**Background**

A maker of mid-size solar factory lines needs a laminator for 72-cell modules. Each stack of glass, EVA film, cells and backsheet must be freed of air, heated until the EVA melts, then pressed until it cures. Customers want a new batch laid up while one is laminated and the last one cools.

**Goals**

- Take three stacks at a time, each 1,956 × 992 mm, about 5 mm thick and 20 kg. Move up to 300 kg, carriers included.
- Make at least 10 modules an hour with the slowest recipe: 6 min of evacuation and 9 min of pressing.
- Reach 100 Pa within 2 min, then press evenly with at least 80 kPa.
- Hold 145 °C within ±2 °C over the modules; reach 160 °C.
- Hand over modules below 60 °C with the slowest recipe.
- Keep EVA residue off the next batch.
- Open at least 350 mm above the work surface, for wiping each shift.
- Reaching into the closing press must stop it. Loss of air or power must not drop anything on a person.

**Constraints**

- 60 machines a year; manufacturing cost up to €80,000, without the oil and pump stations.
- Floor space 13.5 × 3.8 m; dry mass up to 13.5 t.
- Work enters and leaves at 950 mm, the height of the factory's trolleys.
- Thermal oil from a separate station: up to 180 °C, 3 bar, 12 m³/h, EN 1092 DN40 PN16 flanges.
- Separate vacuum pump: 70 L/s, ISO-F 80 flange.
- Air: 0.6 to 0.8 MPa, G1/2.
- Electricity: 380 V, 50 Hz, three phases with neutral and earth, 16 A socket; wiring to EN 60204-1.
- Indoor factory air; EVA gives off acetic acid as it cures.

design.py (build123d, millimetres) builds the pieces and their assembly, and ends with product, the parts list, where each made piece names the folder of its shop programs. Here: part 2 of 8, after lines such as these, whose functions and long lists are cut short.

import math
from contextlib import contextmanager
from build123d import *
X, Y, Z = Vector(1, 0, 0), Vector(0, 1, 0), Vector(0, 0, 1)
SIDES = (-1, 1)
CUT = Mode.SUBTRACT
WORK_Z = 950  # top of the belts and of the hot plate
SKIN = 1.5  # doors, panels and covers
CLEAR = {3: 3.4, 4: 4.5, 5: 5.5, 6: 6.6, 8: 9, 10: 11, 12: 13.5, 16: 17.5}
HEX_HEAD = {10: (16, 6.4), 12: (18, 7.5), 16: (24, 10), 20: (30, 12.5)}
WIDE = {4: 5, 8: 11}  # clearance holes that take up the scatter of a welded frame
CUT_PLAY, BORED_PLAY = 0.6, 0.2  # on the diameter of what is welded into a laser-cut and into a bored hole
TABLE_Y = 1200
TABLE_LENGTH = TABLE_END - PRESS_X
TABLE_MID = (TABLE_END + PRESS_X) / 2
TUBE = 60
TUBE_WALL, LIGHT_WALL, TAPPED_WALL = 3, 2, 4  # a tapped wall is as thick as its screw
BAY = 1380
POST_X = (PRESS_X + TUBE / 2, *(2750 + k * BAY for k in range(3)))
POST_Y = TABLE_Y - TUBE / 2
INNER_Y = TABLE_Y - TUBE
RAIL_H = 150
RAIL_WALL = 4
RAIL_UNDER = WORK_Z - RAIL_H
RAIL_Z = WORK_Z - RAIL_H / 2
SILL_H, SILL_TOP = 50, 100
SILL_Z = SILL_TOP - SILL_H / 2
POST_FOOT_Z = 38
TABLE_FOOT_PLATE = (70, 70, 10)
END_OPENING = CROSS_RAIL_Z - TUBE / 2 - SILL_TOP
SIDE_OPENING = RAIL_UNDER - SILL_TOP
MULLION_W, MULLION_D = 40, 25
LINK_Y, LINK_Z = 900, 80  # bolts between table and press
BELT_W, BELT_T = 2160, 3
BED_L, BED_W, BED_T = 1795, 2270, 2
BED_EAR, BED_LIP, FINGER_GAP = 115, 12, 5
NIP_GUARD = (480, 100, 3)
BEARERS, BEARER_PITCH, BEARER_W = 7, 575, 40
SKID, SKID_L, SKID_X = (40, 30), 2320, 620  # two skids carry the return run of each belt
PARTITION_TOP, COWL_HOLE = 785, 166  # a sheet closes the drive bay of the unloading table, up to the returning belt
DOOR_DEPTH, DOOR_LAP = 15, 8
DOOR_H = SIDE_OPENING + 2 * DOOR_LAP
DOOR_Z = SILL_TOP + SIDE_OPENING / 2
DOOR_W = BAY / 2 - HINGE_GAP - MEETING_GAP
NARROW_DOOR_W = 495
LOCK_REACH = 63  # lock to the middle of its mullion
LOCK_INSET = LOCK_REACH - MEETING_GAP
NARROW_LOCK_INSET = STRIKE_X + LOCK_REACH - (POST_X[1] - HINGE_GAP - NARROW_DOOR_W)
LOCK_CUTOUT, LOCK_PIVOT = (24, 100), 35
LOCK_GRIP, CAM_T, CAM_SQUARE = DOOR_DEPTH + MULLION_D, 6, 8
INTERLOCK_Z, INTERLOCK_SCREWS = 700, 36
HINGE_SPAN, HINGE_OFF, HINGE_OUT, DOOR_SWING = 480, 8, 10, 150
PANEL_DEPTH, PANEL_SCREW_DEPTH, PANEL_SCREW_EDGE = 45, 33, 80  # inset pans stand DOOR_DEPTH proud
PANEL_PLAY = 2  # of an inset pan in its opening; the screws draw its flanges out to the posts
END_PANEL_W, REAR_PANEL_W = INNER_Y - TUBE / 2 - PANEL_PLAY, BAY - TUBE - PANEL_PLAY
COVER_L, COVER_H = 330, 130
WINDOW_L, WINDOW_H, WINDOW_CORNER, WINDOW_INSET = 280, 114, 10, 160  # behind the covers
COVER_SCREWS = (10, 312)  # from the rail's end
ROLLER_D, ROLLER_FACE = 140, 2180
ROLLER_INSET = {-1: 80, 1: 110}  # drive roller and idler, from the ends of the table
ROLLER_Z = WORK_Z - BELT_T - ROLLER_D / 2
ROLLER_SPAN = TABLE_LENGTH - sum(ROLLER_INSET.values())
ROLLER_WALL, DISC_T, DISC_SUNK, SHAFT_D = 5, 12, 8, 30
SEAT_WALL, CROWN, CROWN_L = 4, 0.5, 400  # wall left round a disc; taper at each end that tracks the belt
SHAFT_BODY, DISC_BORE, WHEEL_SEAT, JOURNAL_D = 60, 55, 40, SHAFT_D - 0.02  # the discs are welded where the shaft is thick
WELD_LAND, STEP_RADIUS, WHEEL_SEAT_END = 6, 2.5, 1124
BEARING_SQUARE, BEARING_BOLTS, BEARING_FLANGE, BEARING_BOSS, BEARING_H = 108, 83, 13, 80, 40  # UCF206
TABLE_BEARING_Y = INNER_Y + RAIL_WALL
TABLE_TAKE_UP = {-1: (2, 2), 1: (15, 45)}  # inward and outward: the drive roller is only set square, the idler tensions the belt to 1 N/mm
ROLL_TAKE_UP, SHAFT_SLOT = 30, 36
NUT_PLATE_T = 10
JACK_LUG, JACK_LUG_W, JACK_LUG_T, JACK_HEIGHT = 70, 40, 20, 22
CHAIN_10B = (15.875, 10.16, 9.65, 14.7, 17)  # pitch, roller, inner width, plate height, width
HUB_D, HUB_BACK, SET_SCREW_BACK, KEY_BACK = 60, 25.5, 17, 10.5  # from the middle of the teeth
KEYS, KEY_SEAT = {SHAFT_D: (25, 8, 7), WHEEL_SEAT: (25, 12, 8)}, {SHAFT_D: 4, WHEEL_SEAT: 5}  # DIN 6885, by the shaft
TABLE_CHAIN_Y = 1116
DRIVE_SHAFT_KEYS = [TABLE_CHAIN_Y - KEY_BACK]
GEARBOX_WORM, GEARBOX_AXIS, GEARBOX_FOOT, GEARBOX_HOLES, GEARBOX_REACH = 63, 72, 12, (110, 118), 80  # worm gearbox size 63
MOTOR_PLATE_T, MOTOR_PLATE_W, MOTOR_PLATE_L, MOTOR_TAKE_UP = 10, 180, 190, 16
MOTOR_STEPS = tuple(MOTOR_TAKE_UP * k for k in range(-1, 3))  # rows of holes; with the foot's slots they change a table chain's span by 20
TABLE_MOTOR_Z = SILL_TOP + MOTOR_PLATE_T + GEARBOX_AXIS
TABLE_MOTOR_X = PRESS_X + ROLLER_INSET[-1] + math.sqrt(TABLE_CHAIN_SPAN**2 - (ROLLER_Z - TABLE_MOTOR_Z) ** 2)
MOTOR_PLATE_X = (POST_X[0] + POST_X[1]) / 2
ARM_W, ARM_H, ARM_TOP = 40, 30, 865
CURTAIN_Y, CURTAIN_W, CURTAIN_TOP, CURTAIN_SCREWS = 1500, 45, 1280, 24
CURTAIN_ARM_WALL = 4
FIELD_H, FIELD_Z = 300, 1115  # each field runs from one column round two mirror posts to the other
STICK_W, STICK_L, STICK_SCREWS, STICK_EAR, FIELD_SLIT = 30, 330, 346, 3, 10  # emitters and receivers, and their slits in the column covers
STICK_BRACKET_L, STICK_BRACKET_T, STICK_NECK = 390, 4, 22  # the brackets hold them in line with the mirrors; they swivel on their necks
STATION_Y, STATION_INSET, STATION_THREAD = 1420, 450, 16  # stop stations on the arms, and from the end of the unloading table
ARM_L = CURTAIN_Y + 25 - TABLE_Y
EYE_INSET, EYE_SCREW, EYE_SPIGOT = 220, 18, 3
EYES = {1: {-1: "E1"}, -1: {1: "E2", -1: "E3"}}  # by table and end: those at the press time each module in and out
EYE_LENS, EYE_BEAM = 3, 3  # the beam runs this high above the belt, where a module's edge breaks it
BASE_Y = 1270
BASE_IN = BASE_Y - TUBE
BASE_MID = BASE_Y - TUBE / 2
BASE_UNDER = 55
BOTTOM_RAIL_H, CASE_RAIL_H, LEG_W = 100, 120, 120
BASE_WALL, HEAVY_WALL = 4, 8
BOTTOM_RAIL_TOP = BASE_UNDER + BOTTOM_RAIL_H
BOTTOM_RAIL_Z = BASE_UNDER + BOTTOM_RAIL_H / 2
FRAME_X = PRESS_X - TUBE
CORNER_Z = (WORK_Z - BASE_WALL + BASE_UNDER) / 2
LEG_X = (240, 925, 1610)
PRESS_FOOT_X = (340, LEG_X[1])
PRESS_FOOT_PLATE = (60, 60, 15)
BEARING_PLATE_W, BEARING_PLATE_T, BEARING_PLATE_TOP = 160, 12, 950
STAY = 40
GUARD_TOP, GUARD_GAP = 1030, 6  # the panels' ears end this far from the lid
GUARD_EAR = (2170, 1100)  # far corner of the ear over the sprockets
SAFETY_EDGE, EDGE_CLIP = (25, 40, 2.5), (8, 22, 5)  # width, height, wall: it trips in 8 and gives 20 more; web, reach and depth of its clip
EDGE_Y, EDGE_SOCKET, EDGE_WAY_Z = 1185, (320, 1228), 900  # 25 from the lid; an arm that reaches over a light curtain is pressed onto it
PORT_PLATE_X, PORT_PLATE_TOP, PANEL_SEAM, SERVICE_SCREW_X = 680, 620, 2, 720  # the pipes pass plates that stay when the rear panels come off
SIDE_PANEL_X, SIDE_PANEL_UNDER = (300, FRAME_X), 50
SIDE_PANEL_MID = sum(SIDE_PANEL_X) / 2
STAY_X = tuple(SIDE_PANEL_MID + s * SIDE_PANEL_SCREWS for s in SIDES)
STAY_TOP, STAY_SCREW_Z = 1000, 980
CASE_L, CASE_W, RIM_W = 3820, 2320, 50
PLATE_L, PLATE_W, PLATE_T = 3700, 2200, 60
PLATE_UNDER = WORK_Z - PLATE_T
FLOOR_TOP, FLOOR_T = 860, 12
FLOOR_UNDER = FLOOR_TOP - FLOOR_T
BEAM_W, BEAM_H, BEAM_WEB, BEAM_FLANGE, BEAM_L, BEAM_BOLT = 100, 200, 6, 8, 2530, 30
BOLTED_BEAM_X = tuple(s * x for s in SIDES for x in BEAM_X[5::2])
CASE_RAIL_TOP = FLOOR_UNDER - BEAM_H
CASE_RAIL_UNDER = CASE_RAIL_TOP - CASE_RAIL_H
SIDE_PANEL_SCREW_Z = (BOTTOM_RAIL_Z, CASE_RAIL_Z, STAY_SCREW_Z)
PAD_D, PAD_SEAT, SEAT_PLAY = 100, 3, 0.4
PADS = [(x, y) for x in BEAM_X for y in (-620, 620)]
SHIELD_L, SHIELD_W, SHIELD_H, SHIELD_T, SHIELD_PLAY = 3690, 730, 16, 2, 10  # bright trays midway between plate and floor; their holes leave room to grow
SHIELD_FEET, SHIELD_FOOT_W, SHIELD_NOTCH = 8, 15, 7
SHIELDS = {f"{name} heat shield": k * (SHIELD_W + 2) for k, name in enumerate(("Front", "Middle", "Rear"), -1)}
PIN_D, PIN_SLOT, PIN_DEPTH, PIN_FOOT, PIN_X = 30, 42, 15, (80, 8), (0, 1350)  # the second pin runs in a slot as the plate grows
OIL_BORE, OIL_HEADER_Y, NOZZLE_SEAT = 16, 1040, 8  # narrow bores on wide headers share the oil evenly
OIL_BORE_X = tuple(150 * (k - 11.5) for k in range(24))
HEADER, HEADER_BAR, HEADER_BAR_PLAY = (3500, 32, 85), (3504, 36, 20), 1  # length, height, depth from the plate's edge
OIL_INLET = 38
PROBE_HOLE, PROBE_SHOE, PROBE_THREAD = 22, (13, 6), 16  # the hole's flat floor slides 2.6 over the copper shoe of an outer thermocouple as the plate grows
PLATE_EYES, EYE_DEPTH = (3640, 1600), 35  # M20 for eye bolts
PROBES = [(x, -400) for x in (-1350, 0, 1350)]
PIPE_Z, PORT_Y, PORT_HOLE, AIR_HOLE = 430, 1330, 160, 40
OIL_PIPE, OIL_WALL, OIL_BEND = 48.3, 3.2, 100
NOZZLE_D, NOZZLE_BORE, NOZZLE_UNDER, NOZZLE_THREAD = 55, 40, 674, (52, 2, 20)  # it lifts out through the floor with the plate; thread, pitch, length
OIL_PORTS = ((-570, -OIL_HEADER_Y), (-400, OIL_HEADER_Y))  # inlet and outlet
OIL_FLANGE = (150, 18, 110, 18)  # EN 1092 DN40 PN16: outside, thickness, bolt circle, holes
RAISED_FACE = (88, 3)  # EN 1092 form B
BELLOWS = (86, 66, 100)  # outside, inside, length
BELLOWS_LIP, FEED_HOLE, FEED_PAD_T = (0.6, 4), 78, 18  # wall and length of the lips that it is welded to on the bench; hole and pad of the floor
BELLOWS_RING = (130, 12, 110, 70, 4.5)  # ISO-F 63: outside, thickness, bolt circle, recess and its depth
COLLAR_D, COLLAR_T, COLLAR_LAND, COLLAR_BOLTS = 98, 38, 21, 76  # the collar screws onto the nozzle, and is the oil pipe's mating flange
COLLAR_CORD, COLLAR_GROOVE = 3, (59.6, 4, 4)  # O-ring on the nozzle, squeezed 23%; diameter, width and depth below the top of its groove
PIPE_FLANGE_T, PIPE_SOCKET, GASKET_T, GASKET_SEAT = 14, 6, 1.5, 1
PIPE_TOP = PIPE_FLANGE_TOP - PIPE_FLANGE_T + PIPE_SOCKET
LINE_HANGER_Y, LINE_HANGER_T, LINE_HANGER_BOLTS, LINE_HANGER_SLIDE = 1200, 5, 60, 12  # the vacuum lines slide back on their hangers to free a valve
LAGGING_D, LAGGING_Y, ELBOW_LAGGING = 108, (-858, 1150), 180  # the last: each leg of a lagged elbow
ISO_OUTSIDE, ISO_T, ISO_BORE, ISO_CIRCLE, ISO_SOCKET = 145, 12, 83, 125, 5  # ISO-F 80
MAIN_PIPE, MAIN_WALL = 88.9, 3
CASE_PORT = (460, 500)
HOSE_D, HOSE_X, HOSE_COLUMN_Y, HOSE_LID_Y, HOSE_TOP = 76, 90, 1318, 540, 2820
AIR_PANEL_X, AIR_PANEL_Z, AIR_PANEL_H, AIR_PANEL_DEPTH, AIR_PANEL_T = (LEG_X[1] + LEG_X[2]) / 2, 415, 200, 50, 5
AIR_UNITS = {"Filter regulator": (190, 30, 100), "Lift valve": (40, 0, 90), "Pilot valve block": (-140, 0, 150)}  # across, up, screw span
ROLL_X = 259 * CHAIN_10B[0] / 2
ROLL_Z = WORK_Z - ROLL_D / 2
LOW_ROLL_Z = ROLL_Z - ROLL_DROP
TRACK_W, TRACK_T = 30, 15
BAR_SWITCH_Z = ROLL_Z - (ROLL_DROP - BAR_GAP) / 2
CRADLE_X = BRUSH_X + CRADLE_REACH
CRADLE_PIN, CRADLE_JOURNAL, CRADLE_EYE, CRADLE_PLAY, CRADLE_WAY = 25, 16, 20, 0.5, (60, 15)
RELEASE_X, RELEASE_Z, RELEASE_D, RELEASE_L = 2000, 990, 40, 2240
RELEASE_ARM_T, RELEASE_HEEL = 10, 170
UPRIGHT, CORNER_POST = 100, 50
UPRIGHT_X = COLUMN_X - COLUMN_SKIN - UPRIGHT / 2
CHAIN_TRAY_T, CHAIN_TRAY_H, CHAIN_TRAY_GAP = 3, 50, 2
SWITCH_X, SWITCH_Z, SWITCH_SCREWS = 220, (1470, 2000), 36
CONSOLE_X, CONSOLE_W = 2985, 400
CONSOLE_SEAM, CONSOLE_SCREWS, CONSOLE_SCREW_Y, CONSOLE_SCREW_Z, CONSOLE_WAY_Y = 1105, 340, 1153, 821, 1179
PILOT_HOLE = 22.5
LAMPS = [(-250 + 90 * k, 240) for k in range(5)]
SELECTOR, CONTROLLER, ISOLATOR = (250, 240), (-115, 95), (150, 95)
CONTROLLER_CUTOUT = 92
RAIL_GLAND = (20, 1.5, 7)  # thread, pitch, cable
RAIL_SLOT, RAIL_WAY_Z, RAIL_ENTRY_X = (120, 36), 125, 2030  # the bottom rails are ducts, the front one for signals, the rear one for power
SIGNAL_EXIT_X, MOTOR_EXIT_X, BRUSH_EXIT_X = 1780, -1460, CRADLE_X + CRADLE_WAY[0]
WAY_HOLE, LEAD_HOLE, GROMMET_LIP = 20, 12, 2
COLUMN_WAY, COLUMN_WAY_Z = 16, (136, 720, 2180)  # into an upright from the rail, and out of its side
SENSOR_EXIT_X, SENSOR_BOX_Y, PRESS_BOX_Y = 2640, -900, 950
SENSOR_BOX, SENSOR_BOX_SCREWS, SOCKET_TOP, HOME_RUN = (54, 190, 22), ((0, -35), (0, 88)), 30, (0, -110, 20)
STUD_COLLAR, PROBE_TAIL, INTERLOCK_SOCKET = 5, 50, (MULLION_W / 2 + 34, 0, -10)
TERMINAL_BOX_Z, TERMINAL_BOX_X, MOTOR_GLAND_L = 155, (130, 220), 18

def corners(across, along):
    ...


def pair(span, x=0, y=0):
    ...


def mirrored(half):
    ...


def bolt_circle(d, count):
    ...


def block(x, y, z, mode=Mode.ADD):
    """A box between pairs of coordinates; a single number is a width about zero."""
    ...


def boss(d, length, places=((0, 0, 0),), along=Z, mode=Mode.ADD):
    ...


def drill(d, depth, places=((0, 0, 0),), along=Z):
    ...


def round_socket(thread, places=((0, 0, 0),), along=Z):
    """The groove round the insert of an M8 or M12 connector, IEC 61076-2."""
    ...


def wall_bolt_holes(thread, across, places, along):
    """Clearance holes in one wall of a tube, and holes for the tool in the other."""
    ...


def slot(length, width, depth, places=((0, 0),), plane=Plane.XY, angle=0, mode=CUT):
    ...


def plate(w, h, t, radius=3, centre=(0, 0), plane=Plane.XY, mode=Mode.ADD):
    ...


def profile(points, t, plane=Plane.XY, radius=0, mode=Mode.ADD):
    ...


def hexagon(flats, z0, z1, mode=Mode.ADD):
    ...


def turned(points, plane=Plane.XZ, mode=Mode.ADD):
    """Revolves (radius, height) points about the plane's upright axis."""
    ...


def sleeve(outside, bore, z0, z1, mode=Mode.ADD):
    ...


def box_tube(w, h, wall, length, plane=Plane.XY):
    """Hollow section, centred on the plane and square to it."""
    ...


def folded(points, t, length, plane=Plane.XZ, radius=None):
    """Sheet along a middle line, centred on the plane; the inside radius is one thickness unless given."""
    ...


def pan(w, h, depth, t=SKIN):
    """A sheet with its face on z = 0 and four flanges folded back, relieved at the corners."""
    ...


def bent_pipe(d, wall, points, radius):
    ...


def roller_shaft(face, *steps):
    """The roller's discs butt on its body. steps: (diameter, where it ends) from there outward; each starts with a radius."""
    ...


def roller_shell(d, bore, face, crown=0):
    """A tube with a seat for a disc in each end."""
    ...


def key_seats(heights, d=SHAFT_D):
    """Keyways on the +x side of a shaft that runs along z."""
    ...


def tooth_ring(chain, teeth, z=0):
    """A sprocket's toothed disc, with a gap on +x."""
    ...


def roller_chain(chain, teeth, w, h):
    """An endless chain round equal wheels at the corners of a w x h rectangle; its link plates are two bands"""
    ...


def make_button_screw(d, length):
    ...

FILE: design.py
def make_sprocket(teeth, bore=SHAFT_D):
    with BuildPart() as p:
        tooth_ring(CHAIN_10B, teeth)
        boss(HUB_D, HUB_BACK, along=-Z)
        drill(bore, 40, [(0, 0, -HUB_BACK)])
        block((0, bore / 2 + 3.3), KEYS[bore][1], 60, CUT)
        drill(8, HUB_D / 2, [(0, 0, -SET_SCREW_BACK)], Y)
    return p.part


def make_chain(chain, teeth, w, h):
    with BuildPart() as p:
        roller_chain(chain, teeth, w, h)
    return p.part


def motor_gland(out):
    """Mouth of the gland on that side of a gearmotor's terminal box; the other one is blanked."""
    return Vector(sum(TERMINAL_BOX_X) / 2, 0, TERMINAL_BOX_Z) + out * ((TERMINAL_BOX_X[1] - TERMINAL_BOX_X[0]) / 2 + MOTOR_GLAND_L)


def make_gearmotor():
    """Worm gearbox with its output along +y and an 80-frame motor along +x; it slides on its slotted foot to tension the chain."""
    worm = GEARBOX_WORM
    with BuildPart() as p:
        plate(144, 140, GEARBOX_FOOT, 8, plane=Plane.XY.offset(-GEARBOX_AXIS))
        plate(140, 170, 94, 18, (0, 17), Plane.XZ.offset(-47))
        boss(95, 104, [(0, -52, 0)], Y)
        turned([(0, 70), (40, 70), (40, 85), (60, 85), (60, 105), (72, 110), (72, 275), (79, 275), (79, 330), (66, 345), (0, 345)], Plane((0, 0, worm), Y, -Z))
        with Locations(Plane((190, 0, worm), Y, X)):
            with PolarLocations(74, 20):
                Box(10, 3, 150)
        block(TERMINAL_BOX_X, 90, (worm + 65, worm + 120))
        for out in (X, -Y):
            boss(22, MOTOR_GLAND_L, [motor_gland(out)], -out)
        drill(SHAFT_D + 0.1, 93, [(0, -41, 0)], Y)
        drill(50.1, 40.2, [(0, -20.1, 0)], Y)
        slot(MOTOR_TAKE_UP + CLEAR[8], CLEAR[8], GEARBOX_FOOT, corners(*GEARBOX_HOLES), Plane.XY.offset(-GEARBOX_AXIS))
    return p.part


def make_gearmotor_shaft():
    with BuildPart() as p:
        boss(SHAFT_D, GEARBOX_REACH + 48, [(0, 0, -40)])
        boss(50, 40, [(0, 0, -20)])
        key_seats([GEARBOX_REACH - KEY_BACK])
    return p.part


# ======== Table frames ========
def take_up_slots(e):
    """(length, width, x, z) of the slots for a bearing's shaft and bolts at end e of a side rail."""
    (inward, outward), axis = TABLE_TAKE_UP[e], ROLLER_Z - RAIL_Z
    middle = e * (TABLE_LENGTH / 2 - ROLLER_INSET[e] + (outward - inward) / 2)
    return [(2 * (ROLLER_INSET[e] + inward) + SHAFT_SLOT, SHAFT_SLOT, e * TABLE_LENGTH / 2, axis),
            *((inward + outward + CLEAR[10], CLEAR[10], middle + x, axis + z) for x, z in corners(BEARING_BOLTS, BEARING_BOLTS))]


def table_rail(table):
    """Along x with +y outward and the press at -x. Each end houses a bearing behind a window, with slots for take-up; the sensors' cables run inside."""
    box_tube(TUBE, RAIL_H, RAIL_WALL, TABLE_LENGTH, Plane.YZ)
    for e in SIDES:
        end = e * TABLE_LENGTH / 2
        plate(WINDOW_L, WINDOW_H, RAIL_WALL, WINDOW_CORNER, (end - e * WINDOW_INSET, ROLLER_Z - RAIL_Z), Plane.XZ.offset(-TUBE / 2), CUT)
        for length, width, x, z in take_up_slots(e):
            slot(length, width, TUBE / 2, [(x, z)], Plane.XZ)
        drill(4, RAIL_WALL, [(end - e * x, TUBE / 2, 0) for x in COVER_SCREWS], -Y)
    for e in EYES[table]:
        for d, x in ((LEAD_HOLE, 0), (4, EYE_SCREW)):
            drill(d, RAIL_WALL, [(e * (TABLE_LENGTH / 2 - EYE_INSET) + x, 0, RAIL_H / 2)], -Z)
    drill(LEAD_HOLE, RAIL_WALL, [(POST_X[1] - TABLE_MID, TUBE / 2, ARM_TOP - ARM_H / 2 - RAIL_Z)], -Y)
    drill(WAY_HOLE, RAIL_WALL, [(SENSOR_EXIT_X - TABLE_MID, 0, -RAIL_H / 2)])


def make_side_rail():
    with BuildPart() as p:
        table_rail(-1)
    return p.part


def make_loading_rail():
    with BuildPart() as p:
        table_rail(1)
    return p.part


def make_left_side_rail():
    with BuildPart() as p:
        add(make_side_rail())
        mirror(about=Plane.YZ, mode=Mode.REPLACE)
        drill(STATION_THREAD, RAIL_WALL, [(STATION_INSET - TABLE_LENGTH / 2, TUBE / 2, 0)], -Y)
    return p.part


def make_console_rail():
    screws = [x for x, _ in pair(CONSOLE_SCREWS, TABLE_MID - CONSOLE_X)]
    with BuildPart() as p:
        add(make_loading_rail())
        mirror(about=Plane.YZ, mode=Mode.REPLACE)
        drill(4, RAIL_WALL, [(x, CONSOLE_SCREW_Y - POST_Y, RAIL_H / 2) for x in screws], -Z)
        drill(4, RAIL_WALL, [(x, TUBE / 2, CONSOLE_SCREW_Z - RAIL_Z) for x in screws], -Y)
        drill(WAY_HOLE, RAIL_H, [(TABLE_MID - CONSOLE_X, CONSOLE_WAY_Y - POST_Y, RAIL_H / 2)], -Z)
    return p.part


def panel_screw_heights(opening):
    return SILL_TOP + PANEL_SCREW_EDGE, SILL_TOP + opening - PANEL_SCREW_EDGE


def make_table_post():
    """Stands on z = 0 with +y outward; tapped for the rear panels and, on its inner face, for an end panel."""
    offset = TUBE / 2 + DOOR_DEPTH - PANEL_SCREW_DEPTH
    length = RAIL_UNDER - POST_FOOT_Z
    with BuildPart() as p:
        box_tube(TUBE, TUBE, TAPPED_WALL, length, Plane.XY.offset(length / 2))
        drill(4, TAPPED_WALL, [(s * offset, -TUBE / 2, z - POST_FOOT_Z) for s in SIDES for z in panel_screw_heights(END_OPENING)], Y)
        drill(4, TUBE, [(-TUBE / 2, offset, z - POST_FOOT_Z) for z in panel_screw_heights(SIDE_OPENING)], X)
    return p.part


def make_inner_post():
    with BuildPart() as p:
        box_tube(TUBE, TUBE, TUBE_WALL, SIDE_OPENING + SILL_H)
    return p.part


def make_table_foot_plate():
    with BuildPart() as p:
        plate(*TABLE_FOOT_PLATE, 6)
        drill(16, TABLE_FOOT_PLATE[2])
    return p.part


def make_long_sill():
    with BuildPart() as p:
        box_tube(TUBE, SILL_H, TUBE_WALL, BAY - TUBE, Plane.YZ)
    return p.part


def make_short_sill():
    with BuildPart() as p:
        box_tube(TUBE, SILL_H, TUBE_WALL, POST_X[1] - POST_X[0] - TUBE, Plane.YZ)
    return p.part


def make_cross_sill():
    with BuildPart() as p:
        box_tube(TUBE, SILL_H, TUBE_WALL, 2 * INNER_Y, Plane.XZ)
    return p.part


def make_link_sill():
    with BuildPart() as p:
        add(make_cross_sill())
        wall_bolt_holes(12, TUBE, [(-TUBE / 2, s * LINK_Y, LINK_Z - SILL_Z) for s in SIDES], X)
    return p.part


def make_cross_rail():
    with BuildPart() as p:
        box_tube(TUBE, TUBE, TUBE_WALL, 2 * INNER_Y, Plane.XZ)
    return p.part


def make_box_rail():
    with BuildPart() as p:
        box_tube(TUBE, TUBE, TAPPED_WALL, 2 * INNER_Y, Plane.XZ)
        drill(4, TAPPED_WALL, [(x, SENSOR_BOX_Y + y, TUBE / 2) for x, y in SENSOR_BOX_SCREWS], -Z)
    return p.part


def make_end_mullion():
    offset = TUBE / 2 + DOOR_DEPTH - PANEL_SCREW_DEPTH
    with BuildPart() as p:
        box_tube(TUBE, TUBE, TAPPED_WALL, END_OPENING)
        drill(4, TUBE, [(offset, -TUBE / 2, s * (END_OPENING / 2 - PANEL_SCREW_EDGE)) for s in SIDES], Y)
    return p.part


def make_door_mullion():
    with BuildPart() as p:
        box_tube(MULLION_W, MULLION_D, LIGHT_WALL, SIDE_OPENING)
    return p.part


def make_interlock_mullion():
    with BuildPart() as p:
        box_tube(MULLION_W, MULLION_D, TAPPED_WALL, SIDE_OPENING)
        drill(4, MULLION_D / 2, [(0, -MULLION_D / 2, INTERLOCK_Z - DOOR_Z + s * INTERLOCK_SCREWS / 2) for s in SIDES], Y)
    return p.part


def make_door_interlock():
    """Its flange lies on the back of the mullion, and its head reaches round it to sense the door's sheet."""
    with BuildPart() as p:
        plate(70, INTERLOCK_SCREWS + 16, 3, 4, (20, 0))
        plate(28, 40, 4 + SKIN - LOCK_GRIP, 4, (MULLION_W / 2 + 20, 0))
        drill(CLEAR[4], 3, [(0, s * INTERLOCK_SCREWS / 2) for s in SIDES])
        round_socket(8, [INTERLOCK_SOCKET], -X)
    return p.part


def make_bed_bearer():
    with BuildPart() as p:
        box_tube(BEARER_W, TUBE, LIGHT_WALL, 2 * INNER_Y, Plane.XZ)
    return p.part


def make_belt_skid():
    with BuildPart() as p:
        box_tube(*SKID, LIGHT_WALL, SKID_L, Plane.XZ)
    return p.part


def make_slider_bed():
    """Two ears at +x cover the nip and the drive chain beside the roller's ends; their lips lie against the rails."""
    end, beside, lip = BED_L / 2, ROLLER_FACE / 2 + FINGER_GAP, INNER_Y - BED_T / 2
    with BuildPart() as p:
        folded(mirrored([(lip, BED_T - BED_LIP), (lip, BED_T / 2)]), BED_T, BED_EAR, Plane.YZ.offset(end + BED_EAR / 2))
        plate(2 * BED_EAR, 2 * beside, BED_T, centre=(end + BED_EAR, 0), mode=CUT)
        block(BED_L, BED_W, (0, BED_T))
    return p.part


def make_nip_guard():
    with BuildPart() as p:
        plate(*NIP_GUARD, 10)
    return p.part


def make_drive_partition():
    """The fan cowl of the gearmotor stands through it."""
    with BuildPart() as p:
        plate(2 * (INNER_Y - PANEL_PLAY), PARTITION_TOP - SILL_Z, SKIN)
        drill(COWL_HOLE, SKIN, [(TABLE_CHAIN_Y - GEARBOX_REACH, TABLE_MOTOR_Z + GEARBOX_WORM - (PARTITION_TOP + SILL_Z) / 2)])
    return p.part


def make_table_motor_plate():
    with BuildPart() as p:
        plate(POST_X[1] - POST_X[0] + TUBE / 2, MOTOR_PLATE_W, MOTOR_PLATE_T, 5, (MOTOR_PLATE_X - TABLE_MOTOR_X, 0))
        drill(8, MOTOR_PLATE_T, [(x + step, y) for x, y in corners(*GEARBOX_HOLES) for step in MOTOR_STEPS])
    return p.part


def make_curtain_arm():
    with BuildPart() as p:
        box_tube(ARM_W, ARM_H, CURTAIN_ARM_WALL, ARM_L, Plane.XZ.offset(-ARM_L / 2))
        wall_bolt_holes(5, ARM_H, [(0, y, ARM_H / 2) for y, _ in pair(CURTAIN_SCREWS, CURTAIN_Y - TABLE_Y)], -Z)
    return p.part


def make_station_arm():
    with BuildPart() as p:
        add(make_curtain_arm())
        drill(STATION_THREAD, CURTAIN_ARM_WALL, [(0, STATION_Y - TABLE_Y, ARM_H / 2)], -Z)
    return p.part


def make_jack_lug():
    with BuildPart() as p:
        block((0, JACK_LUG_T), JACK_LUG_W, (0, JACK_LUG_W))
        drill(12, JACK_LUG_T, [(0, 0, JACK_HEIGHT)], X)
    return p.part


def make_nut_plate():
    """Slips over the shaft from -x."""
    with BuildPart() as p:
        plate(BEARING_SQUARE + 6, BEARING_SQUARE + 6, NUT_PLATE_T, 10)
        slot(BEARING_SQUARE + SHAFT_SLOT, SHAFT_SLOT, NUT_PLATE_T, [(BEARING_SQUARE / 2, 0)])
        drill(10, NUT_PLATE_T, corners(BEARING_BOLTS, BEARING_BOLTS))
    return p.part


# ======== Table conveyors ========
def make_roller_tube():
    with BuildPart() as p:
        roller_shell(ROLLER_D, ROLLER_D - 2 * ROLLER_WALL, ROLLER_FACE, CROWN)
    return p.part


def make_roller_disc():
    with BuildPart() as p:
        sleeve(ROLLER_D - 2 * SEAT_WALL - BORED_PLAY, DISC_BORE + BORED_PLAY, 0, DISC_T)
    return p.part


def make_idler_shaft():
    with BuildPart() as p:
        roller_shaft(ROLLER_FACE, (WHEEL_SEAT + JOURNAL_D - SHAFT_D, WHEEL_SEAT_END), (JOURNAL_D, TABLE_BEARING_Y + BEARING_H + 2))
    return p.part


def make_drive_shaft():
    with BuildPart() as p:
        add(make_idler_shaft())
        key_seats(DRIVE_SHAFT_KEYS, WHEEL_SEAT)
    return p.part


def make_conveyor_belt():
    with BuildPart() as p:
        with BuildSketch(Plane.XZ.offset(-BELT_W / 2)):
            SlotCenterToCenter(ROLLER_SPAN, ROLLER_D + 2 * BELT_T)
            SlotCenterToCenter(ROLLER_SPAN, ROLLER_D, mode=CUT)
        extrude(amount=BELT_W)
    return p.part


def post_holes():
    return [q for y, _ in pair(CURTAIN_SCREWS) for q in ((0, y, 0), (y, 0, 0))]


def make_mirror_post():
    """Stands on z = 0; its mirror turns the field from -x to -y."""
    with BuildPart() as p:
        plate(CURTAIN_W, CURTAIN_W, CURTAIN_TOP - ARM_TOP, 6)
        profile([(-CURTAIN_W, CURTAIN_W), (-CURTAIN_W, -CURTAIN_W), (CURTAIN_W, -CURTAIN_W)], FIELD_H, Plane.XY.offset(FIELD_Z - FIELD_H / 2 - ARM_TOP), mode=CUT)
        drill(5, 14, post_holes())
    return p.part


def make_light_curtain():
    """Lies on z = 0 and looks along +x; its socket is in the middle of its back."""
    with BuildPart() as p:
        plate(STICK_W, STICK_SCREWS + 14, STICK_EAR)
        plate(STICK_W, STICK_L, STICK_W)
        for s in SIDES:
            block(STICK_W, (s * (FIELD_H / 2 + 3), s * (FIELD_H / 2 + 5)), (0, STICK_W), CUT)
        boss(STICK_NECK, STICK_L, [(0, -STICK_L / 2, STICK_W / 2)], Y)
        block((STICK_W / 2 - 1, STICK_W / 2), FIELD_H, ((STICK_W - FIELD_SLIT) / 2, (STICK_W + FIELD_SLIT) / 2), CUT)
        drill(CLEAR[4], STICK_EAR, [(0, s * STICK_SCREWS / 2) for s in SIDES])
        round_socket(8)
    return p.part


def make_curtain_bracket():
    """Its two legs are welded to an upright at z = 0."""
    t, top = STICK_BRACKET_T, CURTAIN_Y - STICK_W / 2 - BASE_Y - UPRIGHT
    half = (STICK_BRACKET_L - t) / 2
    with BuildPart() as p:
        folded(mirrored([(half, 0), (half, top - t / 2)]), t, STICK_W, Plane.YZ)
        drill(4, t, [(0, s * STICK_SCREWS / 2, top) for s in SIDES], -Z)
        drill(COLUMN_WAY, t, [(0, 0, top)], -Z)
    return p.part


def make_safety_edge():
    """A hollow profile on the top of a side panel (z = 0), with its face toward the lid on y = 0; its foot clips over the sheet's edge. One socket takes the cable, the other is capped."""
    w, high, wall = SAFETY_EDGE
    length, (web, reach, under) = SIDE_PANEL_X[1] - SIDE_PANEL_X[0], EDGE_CLIP
    sockets = pair(2 * (SIDE_PANEL_MID - EDGE_SOCKET[0]), 0, EDGE_SOCKET[1] - EDGE_Y)
    with BuildPart() as p:
        block(length, (0, w), (0, high - w / 2))
        boss(w, length, [(-length / 2, w / 2, high - w / 2)], X)
        slot(high - 3 * wall, w - 2 * wall, length, [(w / 2, (high + wall) / 2)], Plane.YZ.offset(-length / 2), 90)
        block(CASE_L - 2 * SIDE_PANEL_MID, (0, reach), (-under, 0))
        block(length, (web, reach), (-SKIN, 0), CUT)
        for x, y in sockets:
            block((x - 12, x + 12), (w, y + 10), (0, 12))
        round_socket(8, sockets)
    return p.part


def make_stop_station():
    """An enclosed stop button; its cable enters through the threaded foot."""
    r = STATION_THREAD / 2
    with BuildPart() as p:
        turned([(0, 0), (r - 2, 0), (r - 2, -RAIL_WALL), (r, -RAIL_WALL), (r, 0), (12, 0), (17, 5), (17, 30), (10, 32), (10, 40), (20, 40), (20, 48), (13, 54), (0, 54)])
    return p.part


def make_photo_eye():
    """The spigot round its socket stands in the rail, and a screw through either ear holds it."""
    with BuildPart() as p:
        plate(2 * EYE_SCREW + 12, 22, 3)
        plate(22, 32, 38)
        boss(EYE_LENS, 1, [(0, -16, EYE_BEAM)], -Y)
        boss(LEAD_HOLE - 0.1, EYE_SPIGOT, along=-Z)
        drill(CLEAR[4], 3, pair(2 * EYE_SCREW))
        round_socket(8, [(0, 0, -EYE_SPIGOT)])
    return p.part


# ======== Table doors and covers ========
def make_door():
    """Face on z = 0, lock toward +x; turned over, it serves for either hand."""
    with BuildPart() as p:
        pan(DOOR_W, DOOR_H, DOOR_DEPTH)
        plate(*LOCK_CUTOUT, -SKIN, 1, (DOOR_W / 2 - LOCK_INSET, 0), mode=CUT)
    return p.part


def make_narrow_door():
    with BuildPart() as p:
        pan(NARROW_DOOR_W, DOOR_H, DOOR_DEPTH)
        plate(*LOCK_CUTOUT, -SKIN, 1, (NARROW_DOOR_W / 2 - NARROW_LOCK_INSET, 0), mode=CUT)
    return p.part


def make_control_door():
    with BuildPart() as p:
        add(make_door())
        drill(PILOT_HOLE, SKIN, [*LAMPS, SELECTOR, ISOLATOR], -Z)
        plate(CONTROLLER_CUTOUT, CONTROLLER_CUTOUT, -SKIN, 1, CONTROLLER, mode=CUT)
    return p.part


def make_hinge_pin():
    """Pin half of a weld-on hinge; its tab points along +x to the post."""
    with BuildPart() as p:
        turned([(0, -38), (3, -38), (6, -33), (6, 0), (3, 0), (3, 24), (0, 24)])
        block((0, HINGE_OUT), 4, (-33, -1))
    return p.part


def make_hinge_knuckle():
    """Its tab points along +x to the door."""
    with BuildPart() as p:
        turned([(0, 0), (6, 0), (6, 33), (3, 38), (0, 38)])
        block((0, HINGE_OFF), 4, (1, 33))
        drill(6.1, 26)
    return p.part


def make_lock_body():
    """Origin on the spindle, at the door's face."""
    w, h = LOCK_CUTOUT
    with BuildPart() as p:
        plate(w + 6, h + 16, 4, 5, (0, -LOCK_PIVOT))
        plate(w - 0.1, h - 0.1, -20, 1, (0, -LOCK_PIVOT))
        profile([(-w / 2 - 0.5, -SKIN), (w / 2 + 0.5, -SKIN), (w / 2 - 1, -9), (1 - w / 2, -9)], 30, Plane.XZ.offset(LOCK_PIVOT - 15))
        drill(12.1, 24, [(0, 0, -20)])
        drill(18.1, 4.2, [(0, 0, -10.1)])
    return p.part


def make_lock_lever():
    with BuildPart() as p:
        plate(18, 96, 8, 6, (0, -37), Plane.XY.offset(4.2))
        boss(12, LOCK_GRIP + 5, [(0, 0, -LOCK_GRIP)])
        boss(18, 4, [(0, 0, -10)])
        block(CAM_SQUARE, CAM_SQUARE, (-LOCK_GRIP, 0.2 - LOCK_GRIP - CAM_T))
        drill(5, 12, [(0, 0, -LOCK_GRIP - CAM_T)])
        drill(11, 1, [(0, -72, 11.2)])
        slot(8, 2, 5, [(0, -72)], Plane.XY.offset(7), 90)
    return p.part


def make_lock_cam():
    screw = make_button_screw(5, 10)
    with BuildPart() as p:
        slot(LOCK_REACH + 6, 20, CAM_T, [(LOCK_REACH / 2 - 7, 0)], mode=Mode.ADD)
        block(CAM_SQUARE + 0.1, CAM_SQUARE + 0.1, (0, CAM_T), CUT)
        with Locations((0, 0, CAM_T)):
            add(screw)
    return p.part


def inset_panel(w, h):
    pan(w, h, PANEL_DEPTH)
    drill(WIDE[4], w, [(-w / 2, s * ((h + PANEL_PLAY) / 2 - PANEL_SCREW_EDGE), -PANEL_SCREW_DEPTH) for s in SIDES], X)


def make_end_panel():
    with BuildPart() as p:
        inset_panel(END_PANEL_W, END_OPENING - PANEL_PLAY)
    return p.part


def make_rear_panel():
    with BuildPart() as p:
        inset_panel(REAR_PANEL_W, SIDE_OPENING - PANEL_PLAY)
    return p.part


def make_bearing_cover():
    """Origin on the rail's outer corner; the short leg closes the rail's end."""
    with BuildPart() as p:
        folded([(-COVER_L, SKIN / 2), (SKIN / 2 + 2, SKIN / 2), (SKIN / 2 + 2, -TUBE)], SKIN, COVER_H)
        drill(WIDE[4], SKIN, [(-x, 0) for x in COVER_SCREWS])
    return p.part


# ======== Press base ========
def base_rail(high, wall):
    """Along x with +y outward; drilled for the column and tapped for the side panels."""
    box_tube(TUBE, high, wall, 2 * FRAME_X, Plane.YZ)
    wall_bolt_holes(16, TUBE, [(e * UPRIGHT_X, TUBE / 2, 0) for e in SIDES], -Y)
    drill(4, wall, [(e * x, TUBE / 2, 0) for e in SIDES for x in (*STAY_X, SERVICE_SCREW_X)], -Y)


def bottom_rail(exit_x):
    base_rail(BOTTOM_RAIL_H, BASE_WALL)
    drill(25, BASE_WALL, [(e * x, 0, -BOTTOM_RAIL_H / 2) for e in SIDES for x in PRESS_FOOT_X])
    slot(*RAIL_SLOT, TUBE / 2, pair(2 * RAIL_ENTRY_X, 0, RAIL_WAY_Z - BOTTOM_RAIL_Z), Plane.XZ)
    slot(*RAIL_SLOT, BOTTOM_RAIL_H / 2, [(exit_x, 0)])


def make_front_bottom_rail():
    with BuildPart() as p:
        bottom_rail(-SIGNAL_EXIT_X)
        drill(COLUMN_WAY, BASE_WALL, [(e * UPRIGHT_X, TUBE / 2, COLUMN_WAY_Z[0] - BOTTOM_RAIL_Z) for e in SIDES], -Y)
        drill(CRADLE_PIN, TUBE, [(-CRADLE_X, TUBE / 2, 0)], -Y)
    return p.part


def make_rear_bottom_rail():
    with BuildPart() as p:
        bottom_rail(MOTOR_EXIT_X)
        drill(RAIL_GLAND[0], BASE_WALL, [(BRUSH_EXIT_X, -TUBE / 2, RAIL_WAY_Z - BOTTOM_RAIL_Z)], Y)
        drill(CRADLE_PIN, TUBE, [(CRADLE_X, TUBE / 2, 0)], -Y)
    return p.part

def make_case_rail():
    with BuildPart() as p:
        base_rail(CASE_RAIL_H, HEAVY_WALL)
        drill(8, HEAVY_WALL, [(x + BEAM_BOLT, 0, CASE_RAIL_H / 2) for x in BOLTED_BEAM_X], -Z)
        drill(8, HEAVY_WALL, [(x, 0, -CASE_RAIL_H / 2) for line in (CASE_PORT[0], HOSE_X) for x, _ in pair(LINE_HANGER_BOLTS, line)])
    return p.part


def make_base_leg():
    with BuildPart() as p:
        box_tube(LEG_W, TUBE, BASE_WALL, CASE_RAIL_UNDER - BOTTOM_RAIL_TOP)
    return p.part


def make_corner_leg():
    with BuildPart() as p:
        box_tube(TUBE, TUBE, BASE_WALL, WORK_Z - BASE_WALL - BASE_UNDER)
    return p.part


def make_switch_leg():
    middle = BAR_SWITCH_Z - CORNER_Z
    with BuildPart() as p:
        add(make_corner_leg())
        drill(4, BASE_WALL, [(0, TUBE / 2, middle + s * SWITCH_SCREWS / 2) for s in SIDES], -Y)
        drill(LEAD_HOLE, BASE_WALL, [(0, TUBE / 2, middle)], -Y)
        drill(WAY_HOLE, BASE_WALL, [(-TUBE / 2, 0, RAIL_WAY_Z - CORNER_Z)], X)
    return p.part


def make_leg_cap():
    with BuildPart() as p:
        plate(TUBE, TUBE, BASE_WALL, 2 * BASE_WALL)
    return p.part


def make_floor_tie():
    with BuildPart() as p:
        box_tube(TUBE, TUBE, BASE_WALL, 2 * BASE_IN, Plane.XZ)
    return p.part


def make_end_tie():
    with BuildPart() as p:
        add(make_floor_tie())
        wall_bolt_holes(12, TUBE, [(TUBE / 2, s * LINK_Y, LINK_Z - BASE_UNDER - TUBE / 2) for s in SIDES], -X)
    return p.part


def make_middle_tie():
    with BuildPart() as p:
        box_tube(LEG_W, TUBE, BASE_WALL, 2 * BASE_IN, Plane.XZ)
    return p.part


def make_box_tie():
    with BuildPart() as p:
        add(make_middle_tie())
        drill(4, BASE_WALL, [(x, PRESS_BOX_Y + y, TUBE / 2) for x, y in SENSOR_BOX_SCREWS], -Z)
    return p.part


def make_press_foot_plate():
    with BuildPart() as p:
        plate(*PRESS_FOOT_PLATE, 8)
        drill(24, PRESS_FOOT_PLATE[2])
    return p.part


def make_upper_bearing_plate():
    """Origin on the roll's axis, +x toward the corner leg; the roll drops in from above."""
    edge = FRAME_X - ROLL_X
    with BuildPart() as p:
        block((edge - BEARING_PLATE_W, edge), (CASE_RAIL_TOP - ROLL_Z, BEARING_PLATE_TOP - ROLL_Z), (0, BEARING_PLATE_T))
        slot(BEARING_SQUARE + SHAFT_SLOT, SHAFT_SLOT, BEARING_PLATE_T, [(0, BEARING_SQUARE / 2)], angle=90)
        drill(10, BEARING_PLATE_T, corners(BEARING_BOLTS, BEARING_BOLTS))
    return p.part


def make_lower_bearing_plate():
    """The roll slides in from -x and is jacked down to tension the chains."""
    edge = FRAME_X - ROLL_X
    with BuildPart() as p:
        block((edge - BEARING_PLATE_W, edge), (BOTTOM_RAIL_TOP - LOW_ROLL_Z, CASE_RAIL_UNDER - LOW_ROLL_Z), (0, BEARING_PLATE_T))
        slot(BEARING_PLATE_W, SHAFT_SLOT - 2, BEARING_PLATE_T, [(10 - BEARING_PLATE_W / 2, 0)])
        slot(ROLL_TAKE_UP + SHAFT_SLOT, SHAFT_SLOT, BEARING_PLATE_T, angle=90)
        slot(ROLL_TAKE_UP + CLEAR[10], CLEAR[10], BEARING_PLATE_T, corners(BEARING_BOLTS, BEARING_BOLTS), angle=90)
    return p.part


def make_panel_stay():
    length = STAY_TOP - CASE_RAIL_TOP
    with BuildPart() as p:
        box_tube(STAY, STAY, TAPPED_WALL, length, Plane.XY.offset(length / 2))
        drill(4, TAPPED_WALL, [(0, STAY / 2, STAY_SCREW_Z - CASE_RAIL_TOP)], -Y)
    return p.part


def make_sheet_motor_plate():
    with BuildPart() as p:
        plate(MOTOR_PLATE_L, MOTOR_PLATE_W, MOTOR_PLATE_T, 5, (15, 0))
        drill(8, MOTOR_PLATE_T, corners(*GEARBOX_HOLES))
    return p.part


def panel_screws(rear):
    """As (distance from the column's middle, height)."""
    return [(SERVICE_SCREW_X if rear and x < PORT_PLATE_X and z < PORT_PLATE_TOP else x, z) for x in STAY_X for z in SIDE_PANEL_SCREW_Z]


def guard_panel(way, rear=False):
    """Origin on the floor under the frame's outer face, +y outward; way is the sign of x away from the column.
    The top folds in toward the lid and carries a safety edge; its ear covers the sprockets and their nips."""

    def along(*distances):
        return tuple(way * (x - SIDE_PANEL_MID) for x in distances)

    out, top, level = SKIN / 2, GUARD_TOP - SKIN / 2, (GUARD_TOP - SKIN, GUARD_TOP)
    edge = EDGE_Y + EDGE_CLIP[0] - BASE_Y
    bolt = RELEASE_L / 2 + RELEASE_ARM_T + HEX_HEAD[10][1]
    folded([(out, SIDE_PANEL_UNDER), (out, top), (edge, top)], SKIN, SIDE_PANEL_X[1] - SIDE_PANEL_X[0], Plane.YZ)
    for x, y in ((CASE_L / 2, bolt + GUARD_GAP), (RELEASE_X + RELEASE_D / 2, GUARD_EAR[1])):
        block(along(x + GUARD_GAP, GUARD_EAR[0]), (y - BASE_Y, -TUBE), level)
    drill(LEAD_HOLE, SKIN, [(*along(EDGE_SOCKET[0]), EDGE_SOCKET[1] - BASE_Y, level[0])])
    if rear:
        block(along(0, PORT_PLATE_X + PANEL_SEAM), (0, SKIN), (0, PORT_PLATE_TOP + PANEL_SEAM), CUT)
    drill(WIDE[4], SKIN, [(*along(x), 0, z) for x, z in panel_screws(rear)], Y)


def make_side_panel():
    with BuildPart() as p:
        guard_panel(1)
    return p.part


def make_left_side_panel():
    with BuildPart() as p:
        guard_panel(-1)
    return p.part


def make_vacuum_port_panel():
    across, up, _ = AIR_UNITS["Filter regulator"]
    with BuildPart() as p:
        guard_panel(1, rear=True)
        drill(AIR_HOLE, SKIN, [(AIR_PANEL_X - across - SIDE_PANEL_MID, 0, AIR_PANEL_Z + up)], Y)
    return p.part


def make_oil_port_panel():
    with BuildPart() as p:
        guard_panel(-1, rear=True)
    return p.part


def port_plate(ports):
    """Origin on the floor in the middle of the column, +x away from it."""
    block((SIDE_PANEL_X[0], PORT_PLATE_X), (SIDE_PANEL_UNDER, PORT_PLATE_TOP), SKIN)
    drill(PORT_HOLE, SKIN, [(abs(x), PIPE_Z, -SKIN / 2) for x, _ in ports])
    drill(WIDE[4], SKIN, [(STAY_X[0], z, -SKIN / 2) for z in SIDE_PANEL_SCREW_Z[:2]])


def make_vacuum_port_plate():
    with BuildPart() as p:
        port_plate([CASE_PORT])
    return p.part


def make_oil_port_plate():
    with BuildPart() as p:
        port_plate(OIL_PORTS)
    return p.part


def make_chain_tray():
    """Carries the cross chains over the returning sheet, and catches their oil."""
    t = CHAIN_TRAY_T
    half = LEG_X[0] - (LEG_W + t) / 2
    with BuildPart() as p:
        folded(mirrored([(half, CHAIN_TRAY_H), (half, -t / 2)]), t, 2 * (BASE_Y - 10))
    return p.part


# ======== Lower case and hot plate ========
def make_case_beam():
    with BuildPart() as p:
        block(BEAM_L, BEAM_W, (0, BEAM_H))
        for s in SIDES:
            block(BEAM_L, (s * BEAM_WEB / 2, s * BEAM_W), (BEAM_FLANGE, BEAM_H - BEAM_FLANGE), CUT)
        drill(WIDE[8], BEAM_FLANGE, [(s * BASE_MID, -s * BEAM_BOLT) for s in SIDES])
    return p.part


def make_case_floor():
    with BuildPart() as p:
        block(CASE_L, CASE_W, (0, FLOOR_T))
        drill(PAD_D + SEAT_PLAY, PAD_SEAT, [(x, y, FLOOR_T) for x, y in PADS], -Z)
        drill(PIN_FOOT[0] + SEAT_PLAY, PAD_SEAT, [(x, 0, FLOOR_T) for x in PIN_X], -Z)
        drill(MAIN_PIPE + BORED_PLAY, FLOOR_T, [CASE_PORT])
        drill(FEED_HOLE, FLOOR_T, OIL_PORTS)
        drill(PROBE_THREAD, FLOOR_T, PROBES)
    return p.part


def make_case_side_rim():
    with BuildPart() as p:
        block(CASE_L, RIM_W, (0, WORK_Z - FLOOR_TOP))
    return p.part


def make_case_end_rim():
    with BuildPart() as p:
        block(RIM_W, CASE_W - 2 * RIM_W, (0, WORK_Z - FLOOR_TOP))
    return p.part


def make_chain_track():
    with BuildPart() as p:
        block(CASE_L, TRACK_W, (-TRACK_T, 0))
    return p.part


def make_plate_pin():
    """Its foot is welded into a seat in the case's floor."""
    r, (foot, shoulder), top = PIN_D / 2 - 0.1, PIN_FOOT, PLATE_UNDER - FLOOR_TOP + PIN_DEPTH - 2
    with BuildPart() as p:
        turned([(0, -PAD_SEAT), (foot / 2, -PAD_SEAT), (foot / 2, shoulder - 1), (foot / 2 - 1, shoulder), (r + 2, shoulder), (r, shoulder + 2), (r, top - 4), (r - 2, top), (0, top)])
    return p.part


def make_insulating_pad():
    """Cordierite, ground to one height as a set."""
    with BuildPart() as p:
        boss(PAD_D, PLATE_UNDER - FLOOR_TOP + PAD_SEAT)
        chamfer(p.edges().filter_by(GeomType.CIRCLE), 1)
    return p.part


def heat_shield(name):
    """Stands on feet folded from its long edges, round the pads or pins."""
    t, half, middle = SHIELD_T, (SHIELD_W - SHIELD_T) / 2, SHIELDS[name]
    passing = ((PAD_D, PADS), (PIN_D, [(x, 0) for x in PIN_X]), (NOZZLE_D, OIL_PORTS), (PROBE_SHOE[0], PROBES), (ISO_CIRCLE, [CASE_PORT]))
    folded(mirrored([(half, 0), (half, SHIELD_H - t / 2)]), t, SHIELD_L, Plane.YZ)
    pitch = (SHIELD_L - SHIELD_FOOT_W) / (SHIELD_FEET - 1)
    with GridLocations(pitch, SHIELD_W, SHIELD_FEET - 1, 2):
        Box(pitch - SHIELD_FOOT_W, 2 * SHIELD_NOTCH, 3 * SHIELD_H, mode=CUT)
    for d, places in passing:
        if here := [(x, y - middle) for x, y in places if abs(y - middle) < half]:
            drill(d + SHIELD_PLAY, SHIELD_H, here)


def make_front_heat_shield():
    with BuildPart() as p:
        heat_shield("Front heat shield")
    return p.part


def make_middle_heat_shield():
    with BuildPart() as p:
        heat_shield("Middle heat shield")
    return p.part


def make_rear_heat_shield():
    with BuildPart() as p:
        heat_shield("Rear heat shield")
    return p.part


def bore_mouths(s):
    return [(x, s * (PLATE_W / 2 - HEADER[2]), PLATE_T / 2) for x in OIL_BORE_X]


def make_hot_plate():
    """Oil enters the front header, crosses in the gun-drilled bores and leaves by the rear header."""
    middle = PLATE_T / 2
    with BuildPart() as p:
        block(PLATE_L, PLATE_W, (0, PLATE_T))
        for s in SIDES:
            for length, high, depth in (HEADER, HEADER_BAR):
                slot(length, high, depth, plane=Plane((0, s * PLATE_W / 2, middle), X, -s * Y))
        drill(OIL_BORE, PLATE_W - 2 * HEADER[2], bore_mouths(-1), Y)
        drill(OIL_INLET, middle, OIL_PORTS)
        drill(NOZZLE_D + BORED_PLAY, NOZZLE_SEAT, OIL_PORTS)
        drill(PIN_D, PIN_DEPTH, [(PIN_X[0], 0)])
        slot(PIN_SLOT, PIN_D, PIN_DEPTH, [(PIN_X[1], 0)])
        drill(PROBE_HOLE, middle, PROBES)
        drill(20, EYE_DEPTH, [(x, y, PLATE_T) for x, y in corners(*PLATE_EYES)], -Z)
    return p.part


def make_header_bar():
    """Lies on the step in the mouth of a header, welded tight all round."""
    length, high, t = HEADER_BAR
    with BuildPart() as p:
        slot(length - HEADER_BAR_PLAY, high - HEADER_BAR_PLAY, t, mode=Mode.ADD)
    return p.part


def make_thermocouple():
    """The junction lies in a copper shoe, which the fitting's spring presses on the plate."""
    tip = PLATE_UNDER + PLATE_T / 2 - FLOOR_UNDER
    with BuildPart() as p:
        hexagon(24, -10, 0)
        boss(PROBE_THREAD, FLOOR_T)
        boss(3, tip)
        boss(*PROBE_SHOE, [(0, 0, tip)], -Z)
        boss(10, PROBE_TAIL, along=-Z)
    return p.part


# ======== Oil lines ========
def make_oil_nozzle():
    """Its end seals on the gasket. Above the thread's run-out, a cone leads the collar's O-ring on."""
    r, bore, top, (thread, pitch, length) = NOZZLE_D / 2, NOZZLE_BORE / 2, PLATE_UNDER + NOZZLE_SEAT - NOZZLE_UNDER, NOZZLE_THREAD
    with BuildPart() as p:
        turned([(bore, 0), (thread / 2 - 1, 0), (thread / 2, 1), (thread / 2, length + 2 * pitch), (r, length + 2 * pitch + 4), (r, top), (bore, top)])
    return p.part


def make_oil_bellows():
    with BuildPart() as p:
        sleeve(BELLOWS[0], BELLOWS[1], 0, BELLOWS[2])
    return p.part


def make_feedthrough_pad():
    """ISO-F 63 with tapped holes, face on z = 0. It is welded under the floor from the vacuum side, in the floor's wider hole."""
    outside, _, circle, recess, _ = BELLOWS_RING
    with BuildPart() as p:
        sleeve(outside, recess, 0, FEED_PAD_T)
        drill(8, FEED_PAD_T, bolt_circle(circle, 4))
    return p.part


def bellows_lip(z):
    """Turned points of the weld lip on a face at z, from outside to inside."""
    r, (wall, length) = (BELLOWS[1] - BORED_PLAY) / 2, BELLOWS_LIP
    return [(r, z), (r, z + length), (r - wall, z + length)]


def make_bellows_ring():
    """ISO-F 63, face on z = 0."""
    outside, t, circle, recess, depth = BELLOWS_RING
    lip = bellows_lip(t)
    with BuildPart() as p:
        turned([(recess / 2, 0), (outside / 2, 0), (outside / 2, t), *lip, (lip[-1][0], depth), (recess / 2, depth)])
        drill(CLEAR[8], t, bolt_circle(circle, 4))
    return p.part


def make_bellows_collar():
    lip, land, thread = bellows_lip(COLLAR_T), (NOZZLE_D + BORED_PLAY) / 2, NOZZLE_THREAD[0] / 2
    groove, wide, below = COLLAR_GROOVE
    with BuildPart() as p:
        turned([(thread, 0), (COLLAR_D / 2, 0), (COLLAR_D / 2, COLLAR_T), *lip, (lip[-1][0], COLLAR_T), (land, COLLAR_T), (land, COLLAR_T - COLLAR_LAND), (thread, COLLAR_T - COLLAR_LAND)])
        drill(groove, wide, [(0, 0, COLLAR_T - below)], -Z)
        drill(8, 20, bolt_circle(COLLAR_BOLTS, 4))
    return p.part


def make_collar_o_ring():
    with BuildPart() as p:
        Torus((NOZZLE_D + COLLAR_GROOVE[0]) / 4, COLLAR_CORD / 2)
    return p.part


def make_oil_pipe_flange():
    """Face on z = 0, with a seat for the gasket."""
    with BuildPart() as p:
        sleeve(COLLAR_D, NOZZLE_BORE, 0, PIPE_FLANGE_T)
        drill(NOZZLE_THREAD[0] + BORED_PLAY, GASKET_SEAT)
        drill(OIL_PIPE + BORED_PLAY, PIPE_SOCKET, [(0, 0, PIPE_FLANGE_T)], -Z)
        drill(CLEAR[8], PIPE_FLANGE_T, bolt_circle(COLLAR_BOLTS, 4))
    return p.part


def make_elbow_lagging():
    with BuildPart() as p:
        bent_pipe(LAGGING_D, (LAGGING_D - OIL_PIPE) / 2, [(0, 0, ELBOW_LAGGING), (0, 0, 0), (0, ELBOW_LAGGING, 0)], OIL_BEND)
    return p.part


def oil_pipe_path(port):
    drop = PIPE_Z - PIPE_TOP
    return [(0, 0, 0), (0, 0, drop), (0, PORT_Y - 5 - port[1], drop)]


def make_oil_inlet_pipe():
    with BuildPart() as p:
        bent_pipe(OIL_PIPE, OIL_WALL, oil_pipe_path(OIL_PORTS[0]), OIL_BEND)
    return p.part


def make_oil_outlet_pipe():
    with BuildPart() as p:
        bent_pipe(OIL_PIPE, OIL_WALL, oil_pipe_path(OIL_PORTS[1]), OIL_BEND)
    return p.part


def make_oil_flange():
    """The lagging of the oil station's line covers it"""
    outside, t, circle, hole = OIL_FLANGE
    rim, bore, face, step = outside / 2, OIL_PIPE / 2 + 0.1, RAISED_FACE[0] / 2, RAISED_FACE[1]
    with BuildPart() as p:
        turned([(bore, 0), (face, 0), (face + step, step), (rim - 1, step), (rim, step + 1), (rim, t - 1), (rim - 1, t), (bore + 2, t), (bore, t - 2)])
        drill(hole, t, bolt_circle(circle, 4))
    return p.part
